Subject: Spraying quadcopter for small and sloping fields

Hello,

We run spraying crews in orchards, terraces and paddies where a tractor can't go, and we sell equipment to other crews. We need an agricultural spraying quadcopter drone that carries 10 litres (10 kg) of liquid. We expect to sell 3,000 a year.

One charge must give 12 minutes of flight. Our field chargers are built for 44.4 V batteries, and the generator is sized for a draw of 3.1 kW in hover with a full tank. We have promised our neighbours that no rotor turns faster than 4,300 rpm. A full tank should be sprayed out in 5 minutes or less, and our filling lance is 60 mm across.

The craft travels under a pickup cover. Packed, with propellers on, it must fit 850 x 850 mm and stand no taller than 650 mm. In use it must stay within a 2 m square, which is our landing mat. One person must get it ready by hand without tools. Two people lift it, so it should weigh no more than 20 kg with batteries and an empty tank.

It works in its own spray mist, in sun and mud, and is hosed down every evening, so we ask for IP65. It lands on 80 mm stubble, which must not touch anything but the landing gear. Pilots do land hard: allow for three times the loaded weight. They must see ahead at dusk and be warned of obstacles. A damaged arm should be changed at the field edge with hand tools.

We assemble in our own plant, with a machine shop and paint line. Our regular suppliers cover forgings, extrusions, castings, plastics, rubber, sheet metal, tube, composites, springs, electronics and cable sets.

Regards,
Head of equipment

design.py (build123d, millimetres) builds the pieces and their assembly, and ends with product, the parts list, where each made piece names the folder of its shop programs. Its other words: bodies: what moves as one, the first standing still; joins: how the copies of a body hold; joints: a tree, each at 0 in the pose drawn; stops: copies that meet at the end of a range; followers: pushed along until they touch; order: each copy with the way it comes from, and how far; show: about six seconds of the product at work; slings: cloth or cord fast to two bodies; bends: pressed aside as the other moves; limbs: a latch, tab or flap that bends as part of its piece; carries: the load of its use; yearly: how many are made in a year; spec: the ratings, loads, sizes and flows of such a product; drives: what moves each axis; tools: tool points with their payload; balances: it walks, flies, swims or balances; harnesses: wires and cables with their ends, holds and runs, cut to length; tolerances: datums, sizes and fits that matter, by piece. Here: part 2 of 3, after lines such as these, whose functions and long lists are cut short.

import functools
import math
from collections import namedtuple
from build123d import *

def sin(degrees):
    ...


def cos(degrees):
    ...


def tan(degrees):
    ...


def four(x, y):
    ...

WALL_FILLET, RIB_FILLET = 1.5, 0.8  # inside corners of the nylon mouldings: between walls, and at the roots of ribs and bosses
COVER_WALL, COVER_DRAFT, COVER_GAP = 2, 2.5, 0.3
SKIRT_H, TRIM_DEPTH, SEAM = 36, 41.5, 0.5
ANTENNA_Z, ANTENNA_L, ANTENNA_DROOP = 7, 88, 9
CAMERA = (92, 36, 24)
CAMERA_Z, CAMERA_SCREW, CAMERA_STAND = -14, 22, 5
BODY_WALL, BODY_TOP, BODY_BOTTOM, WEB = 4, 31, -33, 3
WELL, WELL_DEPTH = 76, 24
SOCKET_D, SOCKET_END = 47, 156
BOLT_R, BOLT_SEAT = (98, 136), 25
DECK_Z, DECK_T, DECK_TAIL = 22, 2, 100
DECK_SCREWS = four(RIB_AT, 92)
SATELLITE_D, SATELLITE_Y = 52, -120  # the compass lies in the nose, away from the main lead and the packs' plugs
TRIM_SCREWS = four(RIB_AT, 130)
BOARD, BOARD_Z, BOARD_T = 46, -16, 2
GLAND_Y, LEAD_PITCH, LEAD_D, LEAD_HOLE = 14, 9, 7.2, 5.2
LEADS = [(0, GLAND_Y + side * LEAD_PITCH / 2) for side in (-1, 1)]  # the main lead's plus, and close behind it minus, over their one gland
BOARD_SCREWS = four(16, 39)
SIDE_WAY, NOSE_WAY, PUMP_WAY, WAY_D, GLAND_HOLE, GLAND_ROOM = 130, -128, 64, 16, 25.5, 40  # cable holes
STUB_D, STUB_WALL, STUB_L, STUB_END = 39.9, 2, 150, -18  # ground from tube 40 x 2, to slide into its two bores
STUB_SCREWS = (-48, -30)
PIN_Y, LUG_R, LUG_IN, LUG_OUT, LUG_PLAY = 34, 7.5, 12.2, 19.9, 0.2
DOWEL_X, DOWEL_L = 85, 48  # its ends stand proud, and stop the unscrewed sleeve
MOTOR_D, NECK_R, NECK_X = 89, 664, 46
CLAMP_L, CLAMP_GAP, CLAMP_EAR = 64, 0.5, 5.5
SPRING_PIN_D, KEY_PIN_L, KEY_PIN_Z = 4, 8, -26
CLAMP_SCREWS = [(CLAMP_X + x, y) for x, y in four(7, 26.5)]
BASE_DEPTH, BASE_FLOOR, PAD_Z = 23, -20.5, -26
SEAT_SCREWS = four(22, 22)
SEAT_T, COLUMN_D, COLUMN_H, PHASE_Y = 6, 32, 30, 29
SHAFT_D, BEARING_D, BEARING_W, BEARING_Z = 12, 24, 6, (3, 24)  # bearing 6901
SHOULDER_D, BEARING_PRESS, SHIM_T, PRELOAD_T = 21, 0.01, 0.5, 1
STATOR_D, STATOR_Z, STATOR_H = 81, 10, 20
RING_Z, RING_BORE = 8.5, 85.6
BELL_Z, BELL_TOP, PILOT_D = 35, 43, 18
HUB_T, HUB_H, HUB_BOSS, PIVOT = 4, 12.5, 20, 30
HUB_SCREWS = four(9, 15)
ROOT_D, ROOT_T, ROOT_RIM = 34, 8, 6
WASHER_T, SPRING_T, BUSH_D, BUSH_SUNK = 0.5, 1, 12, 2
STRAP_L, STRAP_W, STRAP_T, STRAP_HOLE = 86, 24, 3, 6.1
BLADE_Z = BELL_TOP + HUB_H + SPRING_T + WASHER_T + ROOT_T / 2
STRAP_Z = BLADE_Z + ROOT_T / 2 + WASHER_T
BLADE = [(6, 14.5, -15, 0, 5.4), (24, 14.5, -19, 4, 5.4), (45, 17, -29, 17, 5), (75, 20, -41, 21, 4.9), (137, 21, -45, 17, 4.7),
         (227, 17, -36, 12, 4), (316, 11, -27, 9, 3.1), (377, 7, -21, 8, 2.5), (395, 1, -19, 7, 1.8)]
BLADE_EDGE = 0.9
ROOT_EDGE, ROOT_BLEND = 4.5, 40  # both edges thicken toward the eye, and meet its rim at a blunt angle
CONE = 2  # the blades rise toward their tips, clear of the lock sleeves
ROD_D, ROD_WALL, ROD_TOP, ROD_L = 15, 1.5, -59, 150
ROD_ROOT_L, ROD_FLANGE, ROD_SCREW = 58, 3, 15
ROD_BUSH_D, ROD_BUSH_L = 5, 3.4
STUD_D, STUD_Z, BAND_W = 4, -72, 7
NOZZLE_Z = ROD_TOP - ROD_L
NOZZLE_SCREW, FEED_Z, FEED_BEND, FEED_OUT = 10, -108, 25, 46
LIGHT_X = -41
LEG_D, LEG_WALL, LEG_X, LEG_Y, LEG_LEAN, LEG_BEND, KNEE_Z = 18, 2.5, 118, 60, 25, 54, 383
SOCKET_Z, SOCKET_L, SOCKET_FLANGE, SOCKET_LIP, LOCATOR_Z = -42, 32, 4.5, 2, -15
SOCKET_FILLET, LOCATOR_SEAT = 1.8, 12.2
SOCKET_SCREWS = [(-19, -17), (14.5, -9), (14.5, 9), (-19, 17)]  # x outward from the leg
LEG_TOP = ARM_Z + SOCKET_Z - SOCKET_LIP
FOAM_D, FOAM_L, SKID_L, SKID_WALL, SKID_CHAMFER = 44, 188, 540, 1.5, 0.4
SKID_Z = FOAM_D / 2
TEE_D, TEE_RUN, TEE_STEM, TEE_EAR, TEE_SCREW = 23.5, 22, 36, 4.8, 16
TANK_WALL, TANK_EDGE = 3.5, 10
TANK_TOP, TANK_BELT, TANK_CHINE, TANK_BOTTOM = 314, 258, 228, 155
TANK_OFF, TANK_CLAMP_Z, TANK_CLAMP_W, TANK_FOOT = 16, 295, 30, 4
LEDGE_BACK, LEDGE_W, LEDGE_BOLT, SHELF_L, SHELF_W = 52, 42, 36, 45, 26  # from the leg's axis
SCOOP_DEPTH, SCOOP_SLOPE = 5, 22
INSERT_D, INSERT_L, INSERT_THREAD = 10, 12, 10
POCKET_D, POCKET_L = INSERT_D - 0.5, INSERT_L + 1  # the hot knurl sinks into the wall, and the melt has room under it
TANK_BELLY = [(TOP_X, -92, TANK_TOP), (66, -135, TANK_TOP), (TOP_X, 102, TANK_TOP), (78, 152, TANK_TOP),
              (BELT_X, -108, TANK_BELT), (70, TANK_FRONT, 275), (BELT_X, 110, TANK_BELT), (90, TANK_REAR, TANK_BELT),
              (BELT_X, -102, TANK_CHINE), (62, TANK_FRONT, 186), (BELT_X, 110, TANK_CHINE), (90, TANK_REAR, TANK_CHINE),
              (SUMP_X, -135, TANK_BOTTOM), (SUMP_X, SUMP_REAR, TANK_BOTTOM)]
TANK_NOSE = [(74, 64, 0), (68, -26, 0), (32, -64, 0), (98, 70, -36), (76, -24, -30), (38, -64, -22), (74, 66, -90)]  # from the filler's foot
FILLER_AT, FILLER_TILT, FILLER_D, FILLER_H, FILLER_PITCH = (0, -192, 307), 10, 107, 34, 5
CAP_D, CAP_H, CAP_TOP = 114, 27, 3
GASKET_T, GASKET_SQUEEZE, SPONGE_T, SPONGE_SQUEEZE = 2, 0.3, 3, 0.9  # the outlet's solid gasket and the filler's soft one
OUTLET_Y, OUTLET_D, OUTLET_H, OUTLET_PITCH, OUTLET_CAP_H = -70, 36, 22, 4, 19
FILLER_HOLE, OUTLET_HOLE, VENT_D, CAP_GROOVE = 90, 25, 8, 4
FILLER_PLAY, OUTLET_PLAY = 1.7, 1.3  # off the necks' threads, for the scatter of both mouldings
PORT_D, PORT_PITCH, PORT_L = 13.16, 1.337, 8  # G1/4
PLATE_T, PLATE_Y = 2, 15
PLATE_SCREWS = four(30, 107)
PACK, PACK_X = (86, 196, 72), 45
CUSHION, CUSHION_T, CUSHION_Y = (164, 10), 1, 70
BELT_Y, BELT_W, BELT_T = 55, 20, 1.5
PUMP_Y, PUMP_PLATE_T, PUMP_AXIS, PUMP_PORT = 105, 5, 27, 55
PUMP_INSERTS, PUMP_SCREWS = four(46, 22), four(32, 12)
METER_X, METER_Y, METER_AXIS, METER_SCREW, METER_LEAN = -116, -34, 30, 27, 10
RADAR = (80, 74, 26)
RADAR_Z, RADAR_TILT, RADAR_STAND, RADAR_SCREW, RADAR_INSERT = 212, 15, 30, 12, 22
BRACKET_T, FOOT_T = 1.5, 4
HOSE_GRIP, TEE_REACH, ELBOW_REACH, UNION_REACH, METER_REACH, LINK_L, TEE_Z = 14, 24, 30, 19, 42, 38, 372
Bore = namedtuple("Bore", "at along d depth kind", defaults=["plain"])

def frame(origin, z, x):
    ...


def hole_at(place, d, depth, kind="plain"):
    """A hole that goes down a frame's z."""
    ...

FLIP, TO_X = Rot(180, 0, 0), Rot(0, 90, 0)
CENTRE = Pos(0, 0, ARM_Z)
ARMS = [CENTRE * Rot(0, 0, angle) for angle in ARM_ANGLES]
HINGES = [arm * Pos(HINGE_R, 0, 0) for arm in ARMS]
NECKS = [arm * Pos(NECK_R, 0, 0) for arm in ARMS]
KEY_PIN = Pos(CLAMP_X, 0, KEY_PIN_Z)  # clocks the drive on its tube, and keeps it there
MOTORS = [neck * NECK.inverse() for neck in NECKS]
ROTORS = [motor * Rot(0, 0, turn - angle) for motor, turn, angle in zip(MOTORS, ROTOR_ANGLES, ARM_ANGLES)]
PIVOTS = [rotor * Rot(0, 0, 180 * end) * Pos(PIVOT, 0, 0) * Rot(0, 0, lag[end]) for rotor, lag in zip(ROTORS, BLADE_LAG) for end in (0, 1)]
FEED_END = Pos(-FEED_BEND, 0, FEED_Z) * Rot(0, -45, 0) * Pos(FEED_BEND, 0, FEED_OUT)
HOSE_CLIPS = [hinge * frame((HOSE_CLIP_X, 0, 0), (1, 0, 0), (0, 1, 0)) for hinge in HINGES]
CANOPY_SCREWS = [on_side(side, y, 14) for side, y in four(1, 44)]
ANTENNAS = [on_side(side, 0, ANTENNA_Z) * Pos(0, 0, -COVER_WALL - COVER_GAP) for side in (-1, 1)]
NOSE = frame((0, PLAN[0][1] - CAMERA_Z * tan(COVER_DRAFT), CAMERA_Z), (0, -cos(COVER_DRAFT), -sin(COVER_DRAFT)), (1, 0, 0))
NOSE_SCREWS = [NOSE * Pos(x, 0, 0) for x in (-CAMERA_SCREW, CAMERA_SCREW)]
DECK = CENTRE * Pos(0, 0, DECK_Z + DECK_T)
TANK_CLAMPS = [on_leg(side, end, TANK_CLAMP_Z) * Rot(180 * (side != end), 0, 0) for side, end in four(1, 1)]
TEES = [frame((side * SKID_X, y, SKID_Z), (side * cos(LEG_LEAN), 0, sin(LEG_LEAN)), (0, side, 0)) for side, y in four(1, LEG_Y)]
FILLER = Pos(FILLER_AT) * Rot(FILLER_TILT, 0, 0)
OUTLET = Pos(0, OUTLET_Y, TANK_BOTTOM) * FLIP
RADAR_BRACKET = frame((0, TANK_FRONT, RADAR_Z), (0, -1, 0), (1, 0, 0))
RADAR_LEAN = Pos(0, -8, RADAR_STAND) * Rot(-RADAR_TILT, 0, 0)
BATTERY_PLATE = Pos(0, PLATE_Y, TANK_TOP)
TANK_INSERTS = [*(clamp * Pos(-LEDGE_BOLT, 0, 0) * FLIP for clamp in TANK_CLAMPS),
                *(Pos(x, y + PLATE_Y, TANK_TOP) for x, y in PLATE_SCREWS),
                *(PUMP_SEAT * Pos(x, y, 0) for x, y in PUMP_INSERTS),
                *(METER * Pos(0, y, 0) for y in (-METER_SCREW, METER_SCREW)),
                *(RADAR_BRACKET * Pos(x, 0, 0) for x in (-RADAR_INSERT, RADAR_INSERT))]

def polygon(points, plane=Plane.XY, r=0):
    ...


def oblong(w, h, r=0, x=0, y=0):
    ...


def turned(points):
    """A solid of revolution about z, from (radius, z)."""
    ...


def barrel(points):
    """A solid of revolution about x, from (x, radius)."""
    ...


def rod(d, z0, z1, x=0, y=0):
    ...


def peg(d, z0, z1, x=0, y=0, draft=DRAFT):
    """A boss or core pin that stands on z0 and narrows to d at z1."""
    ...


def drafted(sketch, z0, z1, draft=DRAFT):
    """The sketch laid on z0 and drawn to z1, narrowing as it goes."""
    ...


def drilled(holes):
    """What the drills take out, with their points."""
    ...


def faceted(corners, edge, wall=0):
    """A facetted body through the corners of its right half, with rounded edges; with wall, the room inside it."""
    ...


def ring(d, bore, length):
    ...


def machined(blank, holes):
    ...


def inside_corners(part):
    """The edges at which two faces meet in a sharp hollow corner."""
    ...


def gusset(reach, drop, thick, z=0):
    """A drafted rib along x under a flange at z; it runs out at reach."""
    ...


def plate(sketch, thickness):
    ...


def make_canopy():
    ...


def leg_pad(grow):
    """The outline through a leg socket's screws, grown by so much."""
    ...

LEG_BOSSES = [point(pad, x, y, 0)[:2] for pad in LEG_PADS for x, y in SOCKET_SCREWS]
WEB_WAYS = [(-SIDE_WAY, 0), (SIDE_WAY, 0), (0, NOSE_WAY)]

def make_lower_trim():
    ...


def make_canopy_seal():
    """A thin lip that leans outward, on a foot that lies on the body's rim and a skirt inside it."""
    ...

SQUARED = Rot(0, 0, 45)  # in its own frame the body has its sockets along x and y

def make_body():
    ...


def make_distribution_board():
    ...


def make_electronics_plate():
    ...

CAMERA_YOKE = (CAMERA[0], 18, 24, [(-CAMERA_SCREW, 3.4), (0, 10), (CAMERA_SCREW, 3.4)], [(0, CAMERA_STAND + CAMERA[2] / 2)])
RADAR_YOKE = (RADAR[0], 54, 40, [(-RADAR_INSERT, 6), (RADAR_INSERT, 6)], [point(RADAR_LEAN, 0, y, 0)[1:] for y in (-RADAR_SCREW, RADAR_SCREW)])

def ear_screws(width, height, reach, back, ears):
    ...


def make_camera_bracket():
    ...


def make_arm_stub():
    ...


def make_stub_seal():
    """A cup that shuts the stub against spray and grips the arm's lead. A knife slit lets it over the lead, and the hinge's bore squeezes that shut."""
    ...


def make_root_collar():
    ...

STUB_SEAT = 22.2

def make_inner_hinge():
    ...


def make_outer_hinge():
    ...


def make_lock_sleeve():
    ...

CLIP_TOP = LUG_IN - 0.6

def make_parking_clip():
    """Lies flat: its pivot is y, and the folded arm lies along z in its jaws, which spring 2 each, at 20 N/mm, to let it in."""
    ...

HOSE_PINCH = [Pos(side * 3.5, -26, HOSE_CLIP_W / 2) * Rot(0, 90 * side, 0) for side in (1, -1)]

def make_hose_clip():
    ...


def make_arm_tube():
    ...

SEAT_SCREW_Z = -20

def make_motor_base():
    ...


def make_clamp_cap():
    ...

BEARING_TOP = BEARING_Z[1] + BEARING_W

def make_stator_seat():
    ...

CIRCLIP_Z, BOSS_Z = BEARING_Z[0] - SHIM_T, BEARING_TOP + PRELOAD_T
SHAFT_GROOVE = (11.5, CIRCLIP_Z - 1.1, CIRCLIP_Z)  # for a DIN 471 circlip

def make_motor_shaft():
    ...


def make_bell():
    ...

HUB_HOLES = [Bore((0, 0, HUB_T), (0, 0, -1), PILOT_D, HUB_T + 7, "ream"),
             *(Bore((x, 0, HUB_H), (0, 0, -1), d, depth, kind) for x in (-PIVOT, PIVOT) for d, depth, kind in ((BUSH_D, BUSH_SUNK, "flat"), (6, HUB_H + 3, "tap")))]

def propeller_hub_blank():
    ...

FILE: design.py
def make_propeller_hub():
    return machined(propeller_hub_blank(), HUB_HOLES)


def make_hub_strap():
    with BuildPart() as strap:
        with BuildSketch():
            RectangleRounded(STRAP_L, STRAP_W, STRAP_W / 2 - 1)
            with Locations((-PIVOT, 0), (PIVOT, 0)):
                Circle(STRAP_HOLE / 2, mode=Mode.SUBTRACT)
        extrude(amount=STRAP_T)
    return strap.part


def blade_rows(count=26, crowding=1.4):
    """The blade's table at steps that close up toward the root, on curves that never overshoot it."""
    rates = [[(v - u) / (b[0] - a[0]) for u, v in zip(a, b)] for a, b in zip(BLADE, BLADE[1:])]
    slopes = [rates[0], *([2 * p * q / (p + q) if p * q > 0 else 0 for p, q in zip(a, b)] for a, b in zip(rates, rates[1:])), rates[-1]]
    for step in range(count):
        x = BLADE[0][0] + (BLADE[-1][0] - BLADE[0][0]) * (step / (count - 1)) ** crowding
        k = max(i for i, row in enumerate(BLADE[:-1]) if row[0] <= x)
        h = BLADE[k + 1][0] - BLADE[k][0]
        t = (x - BLADE[k][0]) / h
        yield [(1 + 2 * t) * (1 - t) ** 2 * a + t * (1 - t) ** 2 * h * p + t * t * (3 - 2 * t) * b + t * t * (t - 1) * h * q for a, b, p, q in zip(BLADE[k], BLADE[k + 1], slopes[k], slopes[k + 1])]


def blade_rise(x):
    return max(x - BLADE[0][0], 0) * tan(CONE)


def aerofoil(x, lead, trail, pitch, thick):
    """A cambered section across x, with a land at both edges."""
    shares = (0, 0.04, 0.14, 0.3, 0.5, 0.75, 1)
    fullness = (0, 0.4, 0.82, 1, 0.88, 0.5, 0)
    land = BLADE_EDGE + (ROOT_EDGE - BLADE_EDGE) * max(1 - (x - BLADE[0][0]) / ROOT_BLEND, 0) ** 2
    sides = []
    for side in (1, -1):
        points = []
        for s, full in zip(shares, fullness):
            y = lead + (trail - lead) * s
            camber = 0.16 * (lead - trail) * s * (1 - s) * min(pitch / 12, 1)
            points.append(Vector(x, y, blade_rise(x) + y * tan(pitch) + camber + side * (land + (thick - land) * full) / 2))
        sides.append(points)
    back, face = sides
    return Face(Wire([Edge.make_spline(back, parameters=list(shares)), Edge.make_line(back[-1], face[-1]),
                      Edge.make_spline(face[::-1], parameters=[1 - s for s in shares[::-1]]), Edge.make_line(face[0], back[0])]))


@functools.cache
def make_blade_ccw():
    with BuildPart() as blade:
        loft([aerofoil(*row) for row in blade_rows()])
        face = [(0, ROOT_T / 2), (HUB_BOSS / 2 - 1, ROOT_T / 2), (HUB_BOSS / 2, ROOT_RIM / 2), (ROOT_D / 2 - 0.05, ROOT_RIM / 2)]
        add(Rot(0, 0, 180) * turned([*((r, -z) for r, z in face), (ROOT_D / 2, 0), *face[::-1]]))
        Cylinder(BUSH_D / 2 + 0.1, ROOT_T, mode=Mode.SUBTRACT)
    return blade.part


def make_blade_cw():
    with BuildPart() as blade:
        add(make_blade_ccw())
        mirror(about=Plane.XZ, mode=Mode.REPLACE)
    return blade.part


# Spray rods

def rod_root_skin():
    return turned([(0, 0), (20, 0), (19.8, -ROD_FLANGE), (11.5, -ROD_FLANGE), (10.8, -ROD_FLANGE - 2), (9.8, -ROD_ROOT_L), (0, -ROD_ROOT_L)])


def make_rod_root():
    with BuildPart() as root:
        add(rod_root_skin())
        add(rod(ROD_D - 1, ROD_TOP - PAD_Z, -ROD_ROOT_L), mode=Mode.SUBTRACT)
        # Two studs drop into the rod's cross holes, and the clamp keeps them there
        stud = barrel([(ROD_D / 2 - 1.2, 0), (ROD_D / 2 - 1.2, STUD_D / 2 - 0.5), (ROD_D / 2 - 0.7, STUD_D / 2), (ROD_D / 2, STUD_D / 2), (ROD_D / 2, 0)])
        add([Pos(0, 0, STUD_Z - PAD_Z) * Rot(0, 0, turn) * stud for turn in (-90, 90)])
        add([peg(10, 0, ROD_TOP - PAD_Z + 3), *(rod(ROD_BUSH_D, 0, -ROD_FLANGE, 0, y) for y in (-ROD_SCREW, ROD_SCREW))], mode=Mode.SUBTRACT)
    return root.part


ROD_HOLES = [Bore((-ROD_D / 2, 0, FEED_Z + 17 - NOZZLE_Z), (1, 0, 0), 10.5, 6), Bore((0, ROD_D / 2, STUD_Z - NOZZLE_Z), (0, -1, 0), STUD_D, ROD_D + 2),
             *(hole_at(Rot(0, 0, turn) * Pos(ROD_D / 2, 0, NOZZLE_SCREW) * TO_X, 3.3, 3) for turn in (-45, 45))]


def make_drop_rod():
    return machined(ring(ROD_D, ROD_D - 2 * ROD_WALL, ROD_L), ROD_HOLES)


# Landing gear

LEG_TANGENT = LEG_BEND * tan(LEG_LEAN / 2)
LEG_UPPER = LEG_TOP - KNEE_Z - LEG_TANGENT
LEG_LOWER = (KNEE_Z - SKID_Z) / cos(LEG_LEAN) - LEG_TANGENT - LEG_D / 2
LEG_HOLES = [Bore((0, LEG_D / 2, LOCATOR_Z + SOCKET_LIP), (0, -1, 0), 3.4, LEG_D + 2)]


def make_leg():
    with BuildPart() as leg:
        with BuildLine(Plane.XZ):
            upper = Line((0, 0), (0, -LEG_UPPER))
            knee = JernArc(upper @ 1, upper % 1, LEG_BEND, LEG_LEAN)
            Line(knee @ 1, knee @ 1 + (knee % 1) * LEG_LOWER)
        with BuildSketch():
            Circle(LEG_D / 2)
            Circle(LEG_D / 2 - LEG_WALL, mode=Mode.SUBTRACT)
        sweep()
        add(drilled(LEG_HOLES), mode=Mode.SUBTRACT)
    return leg.part


PINCH = [Pos(-18, side * 4.5, -24) * Rot(-90 * side, 0, 0) for side in (1, -1)]
LOCATOR = [Pos(0, side * LOCATOR_SEAT, LOCATOR_Z) * Rot(-90 * side, 0, 0) for side in (1, -1)]
SOCKET_HOLES = [Bore((0, 0, -SOCKET_L), (0, 0, 1), LEG_D, SOCKET_L - SOCKET_LIP), hole_at(PINCH[0], 4.5, 11), hole_at(LOCATOR[0], 3.4, 28)]


def leg_socket_blank():
    with BuildPart() as slit:
        add(drafted(oblong(26, 2.6, x=-15), -SOCKET_L, -SOCKET_FLANGE, 0.6))
        fillet(slit.faces().sort_by(Axis.Z)[-1].edges().filter_by(Axis.X), RIB_FILLET)
    with BuildPart() as socket:
        add(drafted(leg_pad(7), 0, -SOCKET_FLANGE))
        add(peg(24.5, 0, -SOCKET_L))
        add(drafted(oblong(16, 9.4, 1, x=-16), 0, -SOCKET_L, 0.6))
        fillet(inside_corners(socket.part), SOCKET_FILLET)
        add([Rot(0, 0, turn) * gusset(reach, 24, 3, -SOCKET_FLANGE) for turn, reach in ((0, 20), (118, 22), (-118, 22))])
        fillet(inside_corners(socket.part), RIB_FILLET)
        # Flats for the locating screw and its nut, which run out below the flange
        flat = [(LOCATOR_SEAT + (z - LOCATOR_Z) * tan(0.6), z) for z in (-SOCKET_L, LOCATOR_Z + 5)] + [(LOCATOR_SEAT + 1, LOCATOR_Z + 9), (LOCATOR_SEAT + 1, -SOCKET_L)]
        for side in (1, -1):
            extrude(polygon([(side * y, z) for y, z in flat], Plane.YZ), 3.6, both=True, mode=Mode.SUBTRACT)
        add(turned([(0, 0), (7.5, 0), (7.6, -SOCKET_LIP), (8.6, -SOCKET_LIP), (8.9, 1 - SOCKET_L), (9.7, -SOCKET_L), (0, -SOCKET_L)]), mode=Mode.SUBTRACT)
        add(slit.part, mode=Mode.SUBTRACT)
        add([peg(4.5, -SOCKET_FLANGE, 0, x, y) for x, y in SOCKET_SCREWS], mode=Mode.SUBTRACT)
        add([peg(7.6, -2 * SOCKET_FLANGE, -SOCKET_FLANGE, x, y) for x, y in SOCKET_SCREWS], mode=Mode.SUBTRACT)  # flat seats for the heads
    return socket.part


def make_leg_socket():
    return machined(leg_socket_blank(), SOCKET_HOLES)


TEE_HOLES = [Bore((TEE_RUN, 0, 0), (-1, 0, 0), LEG_D, 2 * TEE_RUN + 1), Bore((0, TEE_STEM, 0), (0, -1, 0), LEG_D, TEE_STEM - LEG_D / 2),
             *(Bore((x, TEE_SCREW, TEE_EAR), (0, 0, -1), 4.5, 2 * TEE_EAR + 1) for x in (-TEE_SCREW, TEE_SCREW))]


def skid_tee_core():
    return barrel([(0, 0), (0, 8.4), (TEE_RUN - 1, 8.8), (TEE_RUN, 9.6), (TEE_RUN, 0)])


def skid_tee_blank():
    """Wraps round the skid, which lies along x; its stem is slit down to the skid."""
    with BuildPart() as stem:
        add(drafted(oblong(2 * TEE_RUN - 1, 2 * (TEE_EAR + TEE_SCREW * tan(0.6))), 0, TEE_STEM, 0.6))
        extrude(polygon([(-26, 0), (26, 0), (26, 17), (8, 34), (-8, 34), (-26, 17)], Plane.XZ), 10, both=True, mode=Mode.INTERSECT)
        add(peg(TEE_D - 1, 0, TEE_STEM, draft=0.6))
        add(turned([(0, 0), (8.1, 0), (8.8, TEE_STEM - 1), (9.6, TEE_STEM), (0, TEE_STEM)]), mode=Mode.SUBTRACT)
    upright = Rot(-90, 0, 0)
    with BuildPart() as tee:
        add(TO_X * rod(TEE_D, -TEE_RUN, TEE_RUN))
        add(upright * rod(LEG_D + 2, 0, TEE_STEM), mode=Mode.SUBTRACT)
        add(upright * stem.part)
        add(upright * drafted(oblong(3 * TEE_RUN, 2.4), TEE_STEM, 0, 0.6), mode=Mode.SUBTRACT)
        add([Rot(0, turn, 0) * skid_tee_core() for turn in (0, 180)], mode=Mode.SUBTRACT)
    return tee.part


def make_skid_tee():
    return machined(skid_tee_blank(), TEE_HOLES)


def make_skid():
    with BuildPart() as skid:
        add(ring(LEG_D, LEG_D - 2 * SKID_WALL, SKID_L))
        chamfer(skid.edges().filter_by(GeomType.CIRCLE), SKID_CHAMFER)
    return skid.part


def make_skid_sleeve():
    with BuildPart() as sleeve:
        add(ring(FOAM_D, LEG_D - 1, FOAM_L))
        fillet(sleeve.edges().filter_by(GeomType.CIRCLE).group_by(SortBy.RADIUS)[-1], 6)
    return sleeve.part


TANK_PINCH = [[Pos(17.5, side * (4.67 + z * tan(0.6)), z) * Rot(-90 * side, 0, 0) for z in (-8, -22)] for side in (1, -1)]
TANK_CLAMP_HOLES = [hole_at(Pos(), LEG_D, TANK_CLAMP_W + 1), *(hole_at(seat, 4.5, 11) for seat in TANK_PINCH[0])]


def tank_clamp_blank():
    """A slit collar with a ribbed shelf, on which a ledge of the tank rests."""
    with BuildPart() as clamp:
        add(peg(LEG_D + 6, 0, -TANK_CLAMP_W, draft=0.6))
        add(drafted(oblong(SHELF_L + 4, SHELF_W, 5, x=2 - SHELF_L / 2), 0, -TANK_FOOT))
        add([Pos(0, y, 0) * Rot(0, 0, 180) * gusset(SHELF_L - 2, 20, 2.8, -TANK_FOOT) for y in (-8.5, 8.5)])
        add(drafted(oblong(15, 9.3, 1, x=15.5), 0, -TANK_CLAMP_W, 0.6))
        add(peg(LEG_D - 0.9, -TANK_CLAMP_W, 0, draft=0.6), mode=Mode.SUBTRACT)
        add(drafted(oblong(20, 2.6, x=15), -TANK_CLAMP_W, 0, 0.6), mode=Mode.SUBTRACT)
        add(peg(6, -TANK_FOOT, 0, -LEDGE_BOLT), mode=Mode.SUBTRACT)
    return clamp.part


def make_tank_clamp():
    return machined(tank_clamp_blank(), TANK_CLAMP_HOLES)


# Tank

def ledge_recess(wall):
    """The hollow under a ledge, in the frame of its clamp."""
    corners = [(LEDGE_W / 2 + (x + LEDGE_BACK) * tan(6), x, z) for x in (-LEDGE_BACK, 10) for z in (0, -130)]
    return Rot(0, 0, -90) * faceted(corners, 6, -wall)


def scoop(corners, wall):
    """A shallow hollow that stiffens the flat between three corners of the tank."""
    a, b, c = map(Vector, corners)
    out = (b - a).cross(c - a).normalized()
    out *= math.copysign(1, out.X * a.X)
    sides = [(b - c).length, (c - a).length, (a - b).length]
    middle = (a * sides[0] + b * sides[1] + c * sides[2]) / sum(sides)
    inradius = (b - a).cross(c - a).length / sum(sides)
    floor = inradius - 5 - SCOOP_DEPTH / tan(SCOOP_SLOPE) + wall * tan(SCOOP_SLOPE / 2)
    return Solid.make_loft([Wire.make_polygon([middle + (p - middle) * ((floor + h / tan(SCOOP_SLOPE)) / inradius) + out * (h - SCOOP_DEPTH - wall) for p in (a, b, c)]) for h in (0, SCOOP_DEPTH + 1)], ruled=True)


def insert_room(wall):
    """The blind pocket for an insert, or with wall the boss that the melt lays over its pin."""
    r = POCKET_D / 2 + wall
    foot = [(r + 1.5, 0.5 - wall), (r, -1 - wall)] if wall else [(r, 0.5)]
    with BuildPart() as room:
        add(turned([(0, 0.5 - wall), *foot, (r, -POCKET_L - wall), (0, -POCKET_L - wall)]))
        if wall:
            fillet(room.faces().sort_by(Axis.Z)[0].edges(), wall)
    return room.part


def tank_neck(d, height, wall):
    """A neck, or with wall the room in it, whose corners the melt rounds off."""
    r, top = d / 2 - wall, height - wall
    return turned([(0, -wall - 1), (r + 3, -wall - 1), (r, 2 - wall), (r, top - 1), (r - 1, top), (0, top)]) if wall else rod(d, -1, height)


TANK_SCOOPS = [[(side * TANK_BELLY[k][0], *TANK_BELLY[k][1:]) for k in (4, 5, 9)] for side in (-1, 1)]


@functools.cache
def tank_skin(wall=0):
    """The tank's outside, or with wall the room in it."""
    with BuildPart() as skin:
        add(faceted(TANK_BELLY, TANK_EDGE, wall))
        for y in (PLATE_Y - BELT_Y, PLATE_Y + BELT_Y):  # channels for the battery straps
            floor, half = TANK_TOP - 4 - wall, BELT_W / 2 + 3 + 0.25 * wall
            extrude(polygon([(y - half, floor), (y + half, floor), (y + half + 20, floor + 10), (y - half - 20, floor + 10)], Plane.YZ), 200, both=True, mode=Mode.SUBTRACT)
        add([clamp * ledge_recess(wall) for clamp in TANK_CLAMPS], mode=Mode.SUBTRACT)
        fillet(skin.edges(Select.NEW), 5 - wall)
        add([scoop(corners, wall) for corners in TANK_SCOOPS], mode=Mode.SUBTRACT)
        add(FILLER * faceted(TANK_NOSE, TANK_EDGE - 2, wall))
        add([place * tank_neck(d, height, wall) for place, d, height in ((FILLER, FILLER_D - FILLER_PLAY, FILLER_H), (OUTLET, OUTLET_D - OUTLET_PLAY, OUTLET_H))])
    return skin.part


TANK_HOLES = [hole_at(FILLER * Pos(0, 0, FILLER_H), FILLER_HOLE, 5), hole_at(OUTLET * Pos(0, 0, OUTLET_H), OUTLET_HOLE, 5)]


def tank_blank():
    """One shut shell with both necks; its wall runs unbroken round the inserts' pockets."""
    with BuildPart() as room:
        add(tank_skin(TANK_WALL))
        add([place * insert_room(TANK_WALL) for place in TANK_INSERTS], mode=Mode.SUBTRACT)
    with BuildPart() as tank:
        add(tank_skin())
        add([place * insert_room(0) for place in TANK_INSERTS], mode=Mode.SUBTRACT)
        add(room.part, mode=Mode.SUBTRACT)
    return tank.part


def make_tank():
    return machined(tank_blank(), TANK_HOLES)


def filler_cap_skin():
    r, rim = CAP_D / 2, CAP_TOP - CAP_H
    with BuildPart() as skin:
        revolve(polygon([(0, rim), (r, rim), (r - 0.6, CAP_TOP - 2), (r - 2.6, CAP_TOP), (0, CAP_TOP)], Plane.XZ), Axis.Z)
        with PolarLocations(r - 0.5, 12, 15):
            add(drafted(oblong(5, 2.4), rim, -1))
        add(turned([(40, CAP_TOP), (40.4, CAP_TOP + 1.2), (42, CAP_TOP + 1.2), (42.4, CAP_TOP)]))
        with PolarLocations(27, 6):
            add(drafted(oblong(28, 2), CAP_TOP, CAP_TOP + 1, 10))
    return skin.part


def make_filler_cap():
    with BuildPart() as cap:
        add(filler_cap_skin())
        add([peg(FILLER_D, CAP_TOP - CAP_H, 0, draft=0.6), rod(VENT_D, 0, CAP_TOP)], mode=Mode.SUBTRACT)
    return cap.part


def outlet_cap_skin():
    r, rim = OUTLET_D / 2 + 2.8, CAP_TOP - OUTLET_CAP_H
    with BuildPart() as skin:
        revolve(polygon([(0, rim), (r, rim), (r - 0.3, CAP_TOP - 1), (r - 1.3, CAP_TOP), (9.6, CAP_TOP), (9.5, PORT_L), (0, PORT_L)], Plane.XZ), Axis.Z)
        with PolarLocations(r - 0.3, 12, 15):
            add(peg(1.4, rim, 0, draft=2.5))
    return skin.part


PORT = [Bore((0, 0, PORT_L), (0, 0, -1), PORT_D, PORT_L + 3, "tap")]


def outlet_cap_blank():
    with BuildPart() as cap:
        add(outlet_cap_skin())
        add([peg(OUTLET_D, CAP_TOP - OUTLET_CAP_H, 0, draft=0.6), peg(11, 0, PORT_L, draft=0.6)], mode=Mode.SUBTRACT)
    return cap.part


def make_outlet_cap():
    return machined(outlet_cap_blank(), PORT)


FILLER_GASKET, OUTLET_GASKET = (FILLER_D + 0.4, FILLER_D - 9), (OUTLET_D + 0.4, OUTLET_HOLE + 3)


def make_filler_gasket():  # closed-cell EPDM sponge, which about 70 N squeeze by 30%
    return ring(*FILLER_GASKET, SPONGE_T)


def make_outlet_gasket():
    return ring(*OUTLET_GASKET, GASKET_T)


PACKS_W = 2 * PACK_X + PACK[0]


def battery_plate_flat():
    with BuildSketch() as flat:
        Rectangle(PACKS_W, PACK[1])
        Rectangle(80, 2 * PLATE_SCREWS[2][1] + 18)
        fillet(flat.vertices(), 6)
        with Locations(*PLATE_SCREWS):
            Circle(3.2, mode=Mode.SUBTRACT)
        with GridLocations(2 * PACK_X - 6, 20, 2, 9):
            SlotOverall(58, 9, mode=Mode.SUBTRACT)
    return flat.sketch


def make_battery_plate():
    return plate(battery_plate_flat(), PLATE_T)


def make_battery_pad():
    return plate(oblong(*CUSHION, 3), CUSHION_T)


PUMP_PLATE_HOLES = [Bore((x, y, PUMP_PLATE_T), (0, 0, -1), 4, PUMP_PLATE_T + 2, "tap") for x, y in PUMP_SCREWS]


def pump_plate_flat():
    with BuildSketch() as flat:
        RectangleRounded(110, 62, 8)
        RectangleRounded(44, 36, 6, mode=Mode.SUBTRACT)
        with Locations(*PUMP_INSERTS):
            Circle(3.4, mode=Mode.SUBTRACT)  # wide, for the scatter of the tank's inserts
    return flat.sketch


def make_pump_plate():
    return machined(plate(pump_plate_flat(), PUMP_PLATE_T), PUMP_PLATE_HOLES)


# Bought units

def make_stator():
    with BuildPart() as stator:
        with BuildSketch():
            Circle(STATOR_D / 2)
            Circle(COLUMN_D / 2, mode=Mode.SUBTRACT)
            with PolarLocations(STATOR_D / 2, 36):
                Rectangle(3, 1.8, mode=Mode.SUBTRACT)
            with PolarLocations(23.5, 6):
                Circle(4.5, mode=Mode.SUBTRACT)
        extrude(amount=STATOR_H)
        with BuildSketch(Plane.XY.offset(-3)):
            with PolarLocations(35.5, 36, 5):
                Rectangle(6.4, 4.8)  # coils
        extrude(amount=STATOR_H + 6)
    return stator.part


def make_magnet_ring():
    with BuildPart() as rotor:
        add(ring(MOTOR_D, RING_BORE, BELL_Z - RING_Z))
        with BuildSketch(Plane.XY.offset(STATOR_Z - RING_Z)):
            with PolarLocations(STATOR_D / 2 + 1.7, 42):
                Rectangle(2.4, 5)
        extrude(amount=STATOR_H)
    return rotor.part


def case(w, d, h, r=3, ports=()):
    """A closed box on z = 0; a port is the frame of a socket's mouth, with its width."""
    with BuildPart() as box:
        extrude(oblong(w, d, r), h)
        chamfer(box.faces().sort_by(Axis.Z)[-1].edges(), 1)
        for mouth, width in ports:
            with Locations(mouth):
                Box(width, 5, 3, align=(Align.CENTER, Align.CENTER, Align.MAX))
    return box.part


def port(x, y, z):
    """A socket in a side face."""
    return frame((x, y, z), (math.copysign(1, x), 0, 0), (0, 1, 0))


# Places on the electronics plate, and the sockets of each unit
FLIGHT, POWER, RECEIVER, BUS_HUB, RTK, SATELLITE = (DECK * Pos(x, y, 0) for x, y in ((0, 0), (0, 56), (0, -56), (92, 0), (-94, 0), (0, SATELLITE_Y)))
FLIGHT_PORTS = {"motor 1": port(-37, -16, 5), "meter": port(-37, -5, 5), "pump": port(-37, 5, 5), "motor 4": port(-37, 16, 5), "rtk": port(-37, 0, 12), "compass": port(-37, 14, 12),
                "motor 2": port(37, -16, 5), "motor 3": port(37, 16, 5), "receiver": port(37, -14, 12), "bus": port(37, 0, 12), "power": port(37, 14, 12)}
POWER_PORTS = {"in": port(28, 8, 7), "out": port(28, -8, 10)}
RECEIVER_PORTS = {"flight": port(27, 10, 9), "camera": port(-27, -12, 7), "left": port(-27, 2, 7), "right": port(27, -8, 7)}
BUS_PORTS = {"flight": port(-17, 0, 10), "radar": port(17, 0, 7)}
RTK_PORTS = {"flight": port(19, 0, 12)}
ESC, ESC_X = (44, 34, 12), 10


def make_flight_controller():
    return case(72, 48, 17, ports=[(mouth, 13 if name == "power" else 9) for name, mouth in FLIGHT_PORTS.items()])


def make_power_module():
    return case(54, 38, 15, ports=[(mouth, 13) for mouth in POWER_PORTS.values()])


def make_receiver():
    return case(52, 42, 14, ports=[(mouth, 9) for mouth in RECEIVER_PORTS.values()])


def make_bus_hub():
    return case(32, 50, 15, ports=[(mouth, 9) for mouth in BUS_PORTS.values()])


def make_rtk_module():
    with BuildPart() as module:
        add(case(36, 50, 18, ports=[(mouth, 9) for mouth in RTK_PORTS.values()]))
        add([Pos(x, 0, 9) * Rot(-90, 0, 0) * rod(6.3, 24, 28) for x in (-8, 8)])  # SMA sockets
    return module.part


def make_satellite_unit():
    with BuildPart() as puck:
        add(rod(SATELLITE_D, 0, 16))
        fillet(puck.faces().sort_by(Axis.Z)[-1].edges(), 5)
    return puck.part


def make_speed_controller():
    return case(*ESC)


def make_arm_light():
    with BuildPart() as light:
        add(drafted(oblong(38, 22, 6), 0, -8, 12))
        fillet(light.faces().sort_by(Axis.Z)[0].edges(), 3)
    return light.part


LAMP_X = 33


def make_camera():
    w, h, d = CAMERA
    with BuildPart() as camera:
        extrude(oblong(w, h, 12), d)
        chamfer(camera.faces().sort_by(Axis.Z)[-1].edges(), 3)
        add(peg(15, d, d + 2, draft=20))
        add([rod(9, d + 1, d + 2), *(rod(13, d - 2, d, x) for x in (-LAMP_X, LAMP_X))], mode=Mode.SUBTRACT)
        add(drilled([Bore((side * w / 2, 0, d / 2), (-side, 0, 0), 3, 6) for side in (-1, 1)]), mode=Mode.SUBTRACT)
    return camera.part


def make_camera_lamp():
    with BuildPart() as lens:
        add(rod(13, 0, 4))
        fillet(lens.faces().sort_by(Axis.Z)[-1].edges(), 1.8)
    return lens.part


def make_radar():
    w, h, d = RADAR
    with BuildPart() as radar:
        extrude(oblong(w, h, 9), d / 2, both=True)
        chamfer(radar.faces().sort_by(Axis.Z)[-1].edges(), 2)
        add([rod(5, d / 2 - 2, d / 2, x, y) for x, y in four(w / 2 - 7, h / 2 - 8)], mode=Mode.SUBTRACT)
        add(drilled([Bore((x, y, 0), (-math.copysign(1, x), 0, 0), 3, 6) for x, y in four(w / 2, RADAR_SCREW)]), mode=Mode.SUBTRACT)
    return radar.part


def make_radar_window():
    return case(56, 60, 2)


def make_antenna():
    with BuildPart() as antenna:
        revolve(polygon([(0, -9), (2.6, -9), (3.4, -4.2), (3.2, -4.2), (3.2, 0), (4.5, 0), (4.5, 9), (0, 9)], Plane.XZ), Axis.Z)
        add(Pos(0, 0, 7) * Rot(ANTENNA_DROOP + COVER_DRAFT, 0, 0) * turned([(0, 0), (3.4, 0), (3, ANTENNA_L - 12), (3.8, ANTENNA_L - 10), (3.8, ANTENNA_L), (2, ANTENNA_L + 2), (0, ANTENNA_L + 2)]))
    return antenna.part


PACK_SOCKET_Z = 50


def make_battery():
    w, d, h = PACK
    with BuildPart() as pack:
        Box(w, d, h, align=(Align.CENTER, Align.CENTER, Align.MIN))
        fillet(pack.edges(), 5)
        with BuildSketch(Plane.XZ.offset(d / 2)):
            with Locations((0, h / 2)):
                RectangleRounded(w - 18, h - 18, 4)
        extrude(amount=-1, mode=Mode.SUBTRACT)
        with Locations((0, 1 - d / 2, h / 3)):
            Box(24, 1.6, 10)  # charge gauge
        with Locations((0, d / 2, PACK_SOCKET_Z)):
            Box(28, 8, 15)  # QS8 socket
    return pack.part


def make_battery_strap():
    h = PACK[2] + PLATE_T + CUSHION_T
    with BuildPart() as strap:
        with BuildSketch(Plane.XZ) as inside:
            Rectangle(PACKS_W, h, align=(Align.CENTER, Align.MIN))
            fillet(inside.vertices().group_by(Axis.Y)[-1], 5)
            loop = inside.sketch_local
            offset(amount=BELT_T)
            add(loop, mode=Mode.SUBTRACT)
        extrude(amount=BELT_W / 2, both=True)
    return strap.part


PUMP_SHAFT = Pos(0, 0, PUMP_AXIS) * Rot(-90, 0, 0)


def make_pump():
    with BuildPart() as pump:
        extrude(oblong(76, 36, 4), FOOT_T)
        extrude(oblong(30, 36), 10)
        add(PUMP_SHAFT * turned([(0, -50), (22, -50), (25, -47), (25, 14), (21, 18), (21, 38), (0, 38)]))
        add(PUMP_SHAFT * Pos(0, 0, 38) * case(44, 48, 35, 8))
        add(Pos(0, PUMP_PORT, PUMP_AXIS) * TO_X * rod(12, -38, 38))
        add(Pos(0, PUMP_PORT, PUMP_AXIS) * TO_X * rod(6.5, -38, 38), mode=Mode.SUBTRACT)
        add(PUMP_SHAFT * turned([(0, -50), (1.5, -50), (1.5, -46), (4.02, -46), (4.02, -38.1), (15.5, -38.1), (15.5, 6.1), (4.02, 6.1), (4.02, 20), (13, 20), (13, 34), (0, 34)]), mode=Mode.SUBTRACT)
        add([rod(4.5, 0, FOOT_T, x, y) for x, y in PUMP_SCREWS], mode=Mode.SUBTRACT)
    return pump.part


def make_pump_rotor():
    with BuildPart() as rotor:
        add([rod(8, -45, 24), rod(30, -38, 6), rod(19, 24, 31, 1.5)])
    return rotor.part


def push_in_port(hose, reach):
    """One mouth of a push-in fitting along z: its body with the release collar, and its bore."""
    r = hose / 2
    body = turned([(0, 0), (r + 2, 0), (r + 2, reach - 17), (r + 3.5, reach - 15), (r + 3.5, reach - 3), (r + 1.5, reach - 3), (r + 1.5, reach - 1.5), (r + 3.5, reach - 1.5), (r + 3.5, reach), (0, reach)])
    return body, turned([(0, 0), (hose / 3, 0), (hose / 3, reach - HOSE_GRIP), (r, reach - HOSE_GRIP), (r, reach), (0, reach)])


def fitting(*mouths):
    """A push-in fitting; each mouth is (turn, hose, reach)."""
    size = max(hose for _, hose, _ in mouths)
    with BuildPart() as part:
        if any(reach > UNION_REACH for _, _, reach in mouths):
            Box(size + 5, size + 5, size + 5)
            chamfer(part.edges(), 0.4)
        for turn, hose, reach in mouths:
            add(turn * push_in_port(hose, reach)[0])
        Box(size - 2, size - 2, size - 2, mode=Mode.SUBTRACT)
        for turn, hose, reach in mouths:
            add(turn * push_in_port(hose, reach)[1], mode=Mode.SUBTRACT)
    return part.part


def make_hose_tee():
    return fitting(*((Rot(0, turn, 0), 8, TEE_REACH) for turn in (-90, 0, 90)))


def make_inlet_elbow():
    return fitting((TO_X, 12, ELBOW_REACH), (Pos(), 12, ELBOW_REACH))

def make_delivery_elbow():
    return fitting((TO_X, 12, ELBOW_REACH), (Pos(), 8, TEE_REACH))


def make_hose_union():
    return fitting((Pos(), 8, UNION_REACH), (FLIP, 6, UNION_REACH))


ELBOW_AXIS = 17.5


def make_outlet_elbow():
    body, bore = push_in_port(12, ELBOW_REACH)
    with BuildPart() as elbow:
        with BuildSketch():
            RegularPolygon(8.5, 6, major_radius=False)
        extrude(amount=5.5)
        add([rod(PORT_D, -7, 0), rod(17, 5.5, 27), Pos(0, 0, ELBOW_AXIS) * TO_X * body])
        add(rod(10, -7, 23), mode=Mode.SUBTRACT)
        add(Pos(0, 0, ELBOW_AXIS) * TO_X * bore, mode=Mode.SUBTRACT)
    return elbow.part


def make_flow_meter():
    body, bore = push_in_port(8, METER_REACH)
    ends = [Pos(0, 0, METER_AXIS) * Rot(0, turn - METER_LEAN, 0) for turn in (-90, 90)]
    with BuildPart() as meter:
        extrude(oblong(22, 2 * METER_SCREW + 14, 6), FOOT_T)
        add(case(52, 38, METER_AXIS + 11, 12))
        add(peg(30, METER_AXIS + 11, METER_AXIS + 16, draft=10))
        add([end * body for end in ends])
        add([*(end * bore for end in ends), *(rod(6, 0, FOOT_T, 0, y) for y in (-METER_SCREW, METER_SCREW))], mode=Mode.SUBTRACT)
    return meter.part


def make_link_hose():
    return ring(8, 5, LINK_L)


def make_nozzle_hose():
    with BuildPart() as hose:
        with BuildLine(Plane.XZ):
            rise = Line((0, NOZZLE_Z - 8), (0, FEED_Z))
            bend = JernArc(rise @ 1, rise % 1, FEED_BEND, 45)
            Line(bend @ 1, bend @ 1 + (bend % 1) * FEED_OUT)
        with BuildSketch(Plane.XY.offset(NOZZLE_Z - 8)):
            Circle(3)
            Circle(2, mode=Mode.SUBTRACT)
        sweep()
    return hose.part


NOZZLE_LOCK = Pos(-13, 0, NOZZLE_SCREW) * Rot(0, -90, 0)
NOZZLE_CAP_Z = -33


def make_nozzle_body():
    with BuildPart() as nozzle:
        revolve(polygon([(0, 19), (9.5, 19), (9.5, -3), (8, -5), (8, -8), (10, -9), (10, -26), (8, -28), (8, -43), (0, -43)], Plane.XZ), Axis.Z)
        add(Pos(0, 0, -17) * barrel([(0, 0), (0, 7), (13, 7), (13, 13), (14, 14), (24, 14), (25, 13), (25, 8), (37, 7.5), (38, 6.5), (38, 0)]))  # drip valve
        add(NOZZLE_LOCK * rod(7, -6, 0))
        add(turned([(0, 19), (ROD_D / 2, 19), (ROD_D / 2, 0), (3, 0), (3, -8), (2, -8), (2, -43), (0, -43)]), mode=Mode.SUBTRACT)
        add(drilled([hole_at(NOZZLE_LOCK, 3, 7)]), mode=Mode.SUBTRACT)
    return nozzle.part


def make_nozzle_cap():
    with BuildPart() as cap:
        revolve(polygon([(0, 0), (12, 0), (12.5, -12), (10, -19), (6, -23), (4, -23), (3.5, -29), (0, -29)], Plane.XZ), Axis.Z)
        extrude(polygon([(-15, -2), (15, -2), (15, -12), (9, -19), (-9, -19), (-15, -12)], Plane.XZ), 1.5, both=True)
        add(turned([(0, 0), (8, 0), (8, -10), (2, -10), (2, -25), (0.6, -27), (0.6, -29), (0, -29)]), mode=Mode.SUBTRACT)
    return cap.part


TETHER_T, TETHER_W = 1.2, 12


def make_cap_vent():
    with BuildPart() as vent:
        top = CAP_TOP + TETHER_T
        revolve(polygon([(0.6, -3), (3.6, -3), (5, -0.5), (5, 0), (4.4, 0), (4.4, top), (8, top), (7, top + 3), (0.6, top + 3)], Plane.XZ), Axis.Z)
    return vent.part


def make_cap_tether():
    """From an eye under the vent, over the cap's rim, to a ring round the filler neck."""
    low = 4 - FILLER_H - SPONGE_T + SPONGE_SQUEEZE
    with BuildPart() as tether:
        with BuildSketch(Plane.YZ):
            with BuildLine():
                mid = TETHER_T / 2
                FilletPolyline((-5, CAP_TOP + mid), (-14, CAP_TOP + mid), (-50, CAP_TOP + 9), (-72, CAP_TOP + 2), (-72, low + mid), (-FILLER_D / 2 - 1, low + mid), radius=10)
            trace(line_width=TETHER_T)
        extrude(amount=TETHER_W / 2, both=True)
        add([Pos(0, 0, CAP_TOP) * ring(18, 9, TETHER_T), Pos(0, 0, low) * ring(FILLER_D + 7, FILLER_D - FILLER_PLAY + 0.4, TETHER_T)])
    return tether.part


def make_tee_tie():
    """Round a leg and the stem of the tee beside it."""
    with BuildPart() as tie:
        for grow, mode in ((1.2, Mode.ADD), (0, Mode.SUBTRACT)):
            big, small, apart = LEG_D / 2 + grow, 7.5 + grow, LEG_D / 2 + 7.5
            lean = math.degrees(math.asin((big - small) / apart))
            with BuildSketch():
                with BuildLine():
                    a, b = (big * sin(lean), big * cos(lean)), (apart + small * sin(lean), small * cos(lean))
                    ThreePointArc((a[0], -a[1]), (-big, 0), a)
                    Line(a, b)
                    ThreePointArc(b, (apart + small, 0), (b[0], -b[1]))
                    Line((b[0], -b[1]), (a[0], -a[1]))
                make_face()
            extrude(amount=2.4, both=True, mode=mode)
        with Locations((2, LEG_D / 2 + 3, 0)):
            Box(6, 5, 7)
    return tie.part


def grommet(hole, bore):
    with BuildPart() as rubber:
        r, t = hole / 2, WEB
        revolve(polygon([(bore / 2, -2), (r + 2, -2), (r + 2, 0), (r + 0.6, 0), (r + 0.6, t), (r + 1.2, t), (r - 0.5, t + 2), (bore / 2, t + 2)], Plane.XZ), Axis.Z)
    return rubber.part


GLAND_D, GLAND_THREAD, GLAND_NUT, GLAND_GRIP = 25, 9, 6, -24
GLAND_FLATS, GLAND_H, GLAND_BORE, GLAND_SEAL = 30, 30, 17.8, (-7, -28)


def make_cable_gland():
    """Its sealing insert has a hole for each wire of the main lead."""
    with BuildPart() as gland:
        for z, high in ((-1, -6), (-8, -11)):
            with BuildSketch(Plane.XY.offset(z)):
                RegularPolygon(GLAND_FLATS / 2, 6, major_radius=False)
            extrude(amount=high)
        add(turned([(0, GLAND_THREAD), (GLAND_D / 2, GLAND_THREAD), (GLAND_D / 2, 0), (14.5, 0), (14.5, -1), (13, -1), (13, -19), (14.5, -19), (14, -24), (12.5, -27.5), (10, -GLAND_H), (0, -GLAND_H)]))
        add([rod(GLAND_BORE, GLAND_THREAD, GLAND_SEAL[0]), rod(GLAND_BORE, GLAND_SEAL[1], -GLAND_H)], mode=Mode.SUBTRACT)
        add([rod(LEAD_D, *GLAND_SEAL, x, y - GLAND_Y) for x, y in LEADS], mode=Mode.SUBTRACT)
    return gland.part


def make_rod_bush():
    with BuildPart() as bush:
        add([ring(ROD_BUSH_D, 3.2, ROD_BUSH_L), Pos(0, 0, ROD_BUSH_L) * ring(7, 3.2, -0.8)])
    return bush.part


def make_rod_clamp():
    """An ear clamp, pinched shut."""
    with BuildPart() as clamp:
        with BuildSketch():
            Circle(10.2)
            with Locations((-11, 0)):
                RectangleRounded(4, 6, 1.2)
                RectangleRounded(1.4, 4.6, 0.6, align=(Align.MAX, Align.CENTER), mode=Mode.SUBTRACT)
            Circle(9.6, mode=Mode.SUBTRACT)
        extrude(amount=BAND_W / 2, both=True)
    return clamp.part


def make_shaft_circlip():
    """DIN 471 12 x 1, as it sits in its groove."""
    inner, lug, back, wide, gap, eye = SHAFT_GROOVE[0] / 2, 3.3, 1.8, 3.4, 3.3, 1.7
    across = (gap + wide) / 2
    with BuildPart() as clip:
        with BuildSketch():
            with Locations((0, 0.2 * back)):
                Circle(inner + 0.8 * back)
            with Locations((-across, -0.6 * inner), (across, -0.6 * inner)):
                Rectangle(wide, inner + lug, align=(Align.CENTER, Align.MAX))
            Circle(inner + lug, mode=Mode.INTERSECT)
            Circle(inner, mode=Mode.SUBTRACT)
            Rectangle(gap, inner + 2 * lug, align=(Align.CENTER, Align.MAX), mode=Mode.SUBTRACT)
            with Locations((-across, -6.6), (across, -6.6)):
                Circle(eye / 2, mode=Mode.SUBTRACT)
        extrude(amount=-1)
    return clip.part


def screw(d, length, button=False):
    """ISO 4762, or ISO 7380 with a button head."""
    head, high, key = ({3: (5.7, 1.65, 2), 4: (7.6, 2.2, 2.5), 5: (9.5, 2.75, 3)} if button else {3: (5.5, 3, 2.5), 4: (7, 4, 3), 5: (8.5, 5, 4), 6: (10, 6, 5)})[d]
    crown = [(head / 2, 0.15 * high), (0.42 * head, 0.55 * high), (0.25 * head, high)] if button else [(head / 2, 0.9 * high), (0.45 * head, high)]
    with BuildPart() as part:
        revolve(polygon([(0, -length), (0.38 * d, -length), (d / 2, 0.12 * d - length), (d / 2, 0), (head / 2, 0), *crown, (0, high)], Plane.XZ), Axis.Z)
        with BuildSketch(Plane.XY.offset(high)):
            RegularPolygon(key / 2, 6, major_radius=False)
        extrude(amount=-0.55 * high, mode=Mode.SUBTRACT)
    return part.part


PIN_L = 40


def make_hinge_pin():
    """ISO 7379 shoulder screw."""
    with BuildPart() as pin:
        revolve(polygon([(0, -PIN_L - 9.5), (2.5, -PIN_L - 9.5), (2.5, -PIN_L), (2.98, -PIN_L), (2.98, 0), (5, 0), (5, 4), (4.5, 4.5), (0, 4.5)], Plane.XZ), Axis.Z)
        with BuildSketch(Plane.XY.offset(4.5)):
            RegularPolygon(1.5, 6, major_radius=False)
        extrude(amount=-2.5, mode=Mode.SUBTRACT)
    return pin.part


def nut(d, flats, high, collar=0):
    with BuildPart() as part:
        with BuildSketch():
            RegularPolygon(flats / 2, 6, major_radius=False)
        extrude(amount=high)
        if collar:
            add(turned([(0, high), (0.47 * flats, high), (0.4 * flats, high + collar), (0, high + collar)]))
        add(rod(d, 0, high + collar), mode=Mode.SUBTRACT)
    return part.part


def make_tank_insert():  # its anchor grooves, and the crests of its knurl that lie in the tank's wall, are left off
    with BuildPart() as insert:
        add(rod(POCKET_D, 0, -INSERT_L))
        add(rod(5, 0, -INSERT_THREAD), mode=Mode.SUBTRACT)
    return insert.part


# Where the fasteners sit; z points from the work to the head
BOLTS = [arm * Pos(r, 0, BOLT_SEAT) for arm in ARMS for r in BOLT_R]
STUB_SEATS = [hinge * Pos(x, 0, STUB_SEAT) for hinge in HINGES for x in STUB_SCREWS]
PINS = [hinge * Pos(0, y, LUG_OUT) for hinge in HINGES for y in (PIN_Y, -PIN_Y)]
PARKING_CLIPS = [hinge * Pos(0, -PIN_Y, 0) * Rot(90, 0, 0) for hinge in HINGES]
WALL_SEATS = [CENTRE * place for place in CANOPY_SCREWS + NOSE_SCREWS]
BOARD_SEATS = [CENTRE * Pos(x, y, BOARD_Z) for x, y in BOARD_SCREWS]
GLAND = CENTRE * Pos(0, GLAND_Y, -WELL_DEPTH - WEB)
DECK_SEATS = [CENTRE * Pos(x, y, DECK_Z) for x, y in DECK_SCREWS]
TRIM_SEATS = [CENTRE * Pos(x, y, COVER_WALL - TRIM_DEPTH) * FLIP for x, y in TRIM_SCREWS]
LEG_SEATS = [CENTRE * Pos(x, y, SOCKET_Z) * FLIP for x, y in LEG_BOSSES]
ROD_SEATS = [motor * Pos(0, y, PAD_Z) * FLIP for motor in MOTORS for y in (-ROD_SCREW, ROD_SCREW)]
TEE_SEATS = [tee * Pos(x, TEE_SCREW, TEE_EAR) for tee in TEES for x in (-TEE_SCREW, TEE_SCREW)]
EAR_SEATS = [*(CENTRE * NOSE * ear for ear in ear_screws(*CAMERA_YOKE)), *(RADAR_BRACKET * ear for ear in ear_screws(*RADAR_YOKE))]
PACKS = [BATTERY_PLATE * Pos(x, 0, PLATE_T + CUSHION_T) for x in (-PACK_X, PACK_X)]
UNIONS = [motor * FEED_END * Pos(0, 0, UNION_REACH - HOSE_GRIP) for motor in MOTORS]
CAMERA_AT = CENTRE * NOSE * Pos(0, 0, CAMERA_STAND)
RADAR_AT = RADAR_BRACKET * RADAR_LEAN


def up(z):
    return Pos(0, 0, z)


def at(places, piece):
    return [place * piece for place in places]


if __name__ == "__main__":
    m3x6, m3x8, m3x8_button = screw(3, 6, True), screw(3, 8), screw(3, 8, True)
    m3_locknut, m4_locknut = nut(3, 5.5, 2.4, 1.6), nut(4, 7, 3.2, 1.8)
    assembly = Compound(children=[
        CENTRE * SQUARED.inverse() * make_body(),  # Body-1
        CENTRE * make_canopy(),  # Canopy-1
        CENTRE * make_lower_trim(),  # Lower trim-1
        CENTRE * up(BODY_TOP) * make_canopy_seal(),  # Canopy seal-1
        *at(BOARD_SEATS + DECK_SEATS + TRIM_SEATS, ring(4, 3, -6)),  # Insert M3
        *at([seat * up(-COVER_WALL) for seat in WALL_SEATS], ring(4, 3, -4)),  # Wall insert
        *at(LEG_SEATS, ring(5, 4, -8)),  # Insert M4
        *at(WALL_SEATS[:4], m3x8_button),  # Canopy screw
        *at([seat * up(COVER_WALL) for seat in TRIM_SEATS], m3x8_button),  # Trim screw
        *at([CENTRE * Pos(x, y, -WEB / 2) for x, y in WEB_WAYS], grommet(WAY_D, 2.5)),  # Grommet
        CENTRE * Pos(0, PUMP_WAY, -WELL_DEPTH - WEB) * grommet(WAY_D, 4),  # Pump lead grommet-1
        GLAND * make_cable_gland(),  # Cable gland-1
        GLAND * up(WEB) * nut(GLAND_D, 32, GLAND_NUT),  # Gland nut-1
        CENTRE * up(BOARD_Z) * make_distribution_board(),  # Distribution board-1
        *at([seat * up(BOARD_T) for seat in BOARD_SEATS], m3x8_button),  # Board screw
        CENTRE * up(DECK_Z) * make_electronics_plate(),  # Electronics plate-1
        *at([seat * up(DECK_T) for seat in DECK_SEATS], m3x8_button),  # Plate screw
        FLIGHT * make_flight_controller(),  # Flight controller-1
        POWER * make_power_module(),  # Power module-1
        RECEIVER * make_receiver(),  # Receiver-1
        BUS_HUB * make_bus_hub(),  # Bus hub-1
        RTK * make_rtk_module(),  # RTK module-1
        SATELLITE * make_satellite_unit(),  # Satellite unit-1
        *at([CENTRE * place for place in ANTENNAS], make_antenna()),  # Antenna
        CENTRE * NOSE * make_camera_bracket(),  # Camera bracket-1
        *at([seat * up(BRACKET_T) for seat in WALL_SEATS[4:]], m3x8_button),  # Nose screw
        CAMERA_AT * make_camera(),  # Camera-1
        *at([CAMERA_AT * Pos(x, 0, CAMERA[2] - 2) for x in (-LAMP_X, LAMP_X)], make_camera_lamp()),  # Camera lamp lens
        *at(EAR_SEATS, m3x6),  # Bracket screw
        *at(HINGES, make_arm_stub()),  # Arm stub
        *at(BOLTS, screw(6, 60)),  # Arm bolt
        *at([bolt * up(-2 * BOLT_SEAT) * FLIP for bolt in BOLTS], nut(6, 10, 5.2, 1.8)),  # Arm nut
        *at([arm * Pos(SOCKET_END, 0, 0) * TO_X for arm in ARMS], make_root_collar()),  # Root collar
        *at(HINGES, make_inner_hinge()),  # Inner hinge half
        *at(STUB_SEATS, screw(4, 55)),  # Stub bolt
        *at([seat * up(-2 * STUB_SEAT) * FLIP for seat in STUB_SEATS], m4_locknut),  # Stub nut
        *at([hinge * Pos(STUB_END, 0, 0) * TO_X for hinge in HINGES], make_stub_seal()),  # Stub seal
        *at(HINGES, make_outer_hinge()),  # Outer hinge half
        *at(PINS, make_hinge_pin()),  # Hinge pin
        *at([pin * up(-PIN_L) * FLIP for pin in PINS], nut(5, 8, 4.7, 1.5)),  # Hinge nut
        *at(HINGES, make_lock_sleeve()),  # Lock sleeve
        *at(PARKING_CLIPS, make_parking_clip()),  # Parking clip
        *at([hinge * Pos(0, -PIN_Y, CLIP_TOP + 0.05) for hinge in HINGES], ring(12, 6.4, 0.5)),  # Wave washer
        *at(HINGES, make_arm_tube()),  # Arm tube
        *at([hinge * Pos(DOWEL_X, 0, -DOWEL_L / 2) for hinge in HINGES], ring(SPRING_PIN_D, 2.4, DOWEL_L)),  # Tube pin
        *at(HOSE_CLIPS, make_hose_clip()),  # Hose clip
        *at([clip * HOSE_PINCH[0] for clip in HOSE_CLIPS], screw(3, 12)),  # Hose clip screw
        *at([clip * HOSE_PINCH[1] for clip in HOSE_CLIPS], m3_locknut),  # Hose clip nut
        *at(MOTORS, make_motor_base()),  # Motor base
        *at([neck * KEY_PIN for neck in NECKS], ring(SPRING_PIN_D, 2.4, KEY_PIN_L)),  # Drive pin
        *at(NECKS, make_clamp_cap()),  # Clamp cap
        *at([neck * Pos(x, y, CLAMP_EAR) for neck in NECKS for x, y in CLAMP_SCREWS], screw(3, 12)),  # Clamp screw with thread lock
        *at([motor * Pos(ESC_X, 0, BASE_FLOOR) for motor in MOTORS], make_speed_controller()),  # Speed controller
        *at([motor * Pos(LIGHT_X, 0, PAD_Z) for motor in MOTORS], make_arm_light()),  # Arm light
        *at(MOTORS, make_stator_seat()),  # Stator seat
        *at([motor * Pos(x, y, SEAT_SCREW_Z) * FLIP for motor in MOTORS for x, y in SEAT_SCREWS], screw(3, 25)),  # Motor screw with thread lock
        *at([motor * up(STATOR_Z) for motor in MOTORS], make_stator()),  # Stator
        *at([motor * up(z) for motor in MOTORS for z in BEARING_Z], ring(BEARING_D, 16.4, BEARING_W)),  # Bearing outer ring
        *at([motor * up(z) for motor in MOTORS for z in BEARING_Z], ring(15.8, SHAFT_D, BEARING_W)),  # Bearing inner ring
        *at([rotor * up(BEARING_TOP) for rotor in ROTORS], ring(15.8, SHAFT_D + 0.2, PRELOAD_T)),  # Bearing wave spring
        *at([rotor * up(CIRCLIP_Z) for rotor in ROTORS], ring(15, SHAFT_D + 0.1, SHIM_T)),  # Shaft shim
        *at([rotor * up(CIRCLIP_Z) for rotor in ROTORS], make_shaft_circlip()),  # Shaft circlip
        *at(ROTORS, make_motor_shaft()),  # Motor shaft
        *at(ROTORS, make_bell()),  # Bell
        *at([rotor * up(RING_Z) for rotor in ROTORS], make_magnet_ring()),  # Magnet ring
        *at([rotor * up(BELL_TOP) for rotor in ROTORS], make_propeller_hub()),  # Propeller hub
        *at([rotor * Pos(x, y, BELL_TOP + HUB_T) for rotor in ROTORS for x, y in HUB_SCREWS], m3x8),  # Hub screw with thread lock
        *at([pivot * up(STRAP_Z) for pivot in PIVOTS], ring(BUSH_D - 0.03, 6.2, BELL_TOP + HUB_H - BUSH_SUNK - STRAP_Z)),  # Pivot bush
        *at([pivot * up(BELL_TOP + HUB_H) for pivot in PIVOTS], ring(HUB_BOSS, BUSH_D + 0.4, SPRING_T)),  # Blade wave spring
        *at([pivot * up(z) for pivot in PIVOTS for z in (BELL_TOP + HUB_H + SPRING_T, STRAP_Z - WASHER_T)], ring(HUB_BOSS, BUSH_D + 0.4, WASHER_T)),  # Friction washer
        *at([PIVOTS[k] * up(BLADE_Z) for k in (0, 1, 4, 5)], make_blade_ccw()),  # Propeller blade CCW
        *at([PIVOTS[k] * up(BLADE_Z) for k in (2, 3, 6, 7)], make_blade_cw()),  # Propeller blade CW
        *at([rotor * up(STRAP_Z) for rotor in ROTORS], make_hub_strap()),  # Hub strap
        *at([pivot * up(STRAP_Z + STRAP_T) for pivot in PIVOTS], screw(6, 25)),  # Pivot bolt with thread lock
        *at([motor * up(PAD_Z) for motor in MOTORS], make_rod_root()),  # Rod root
        *at(ROD_SEATS, make_rod_bush()),  # Rod bush
        *at([seat * up(ROD_BUSH_L) for seat in ROD_SEATS], m3x8_button),  # Rod screw
        *at([motor * up(NOZZLE_Z) for motor in MOTORS], make_drop_rod()),  # Drop rod
        *at([motor * up(STUD_Z) for motor in MOTORS], make_rod_clamp()),  # Rod clamp
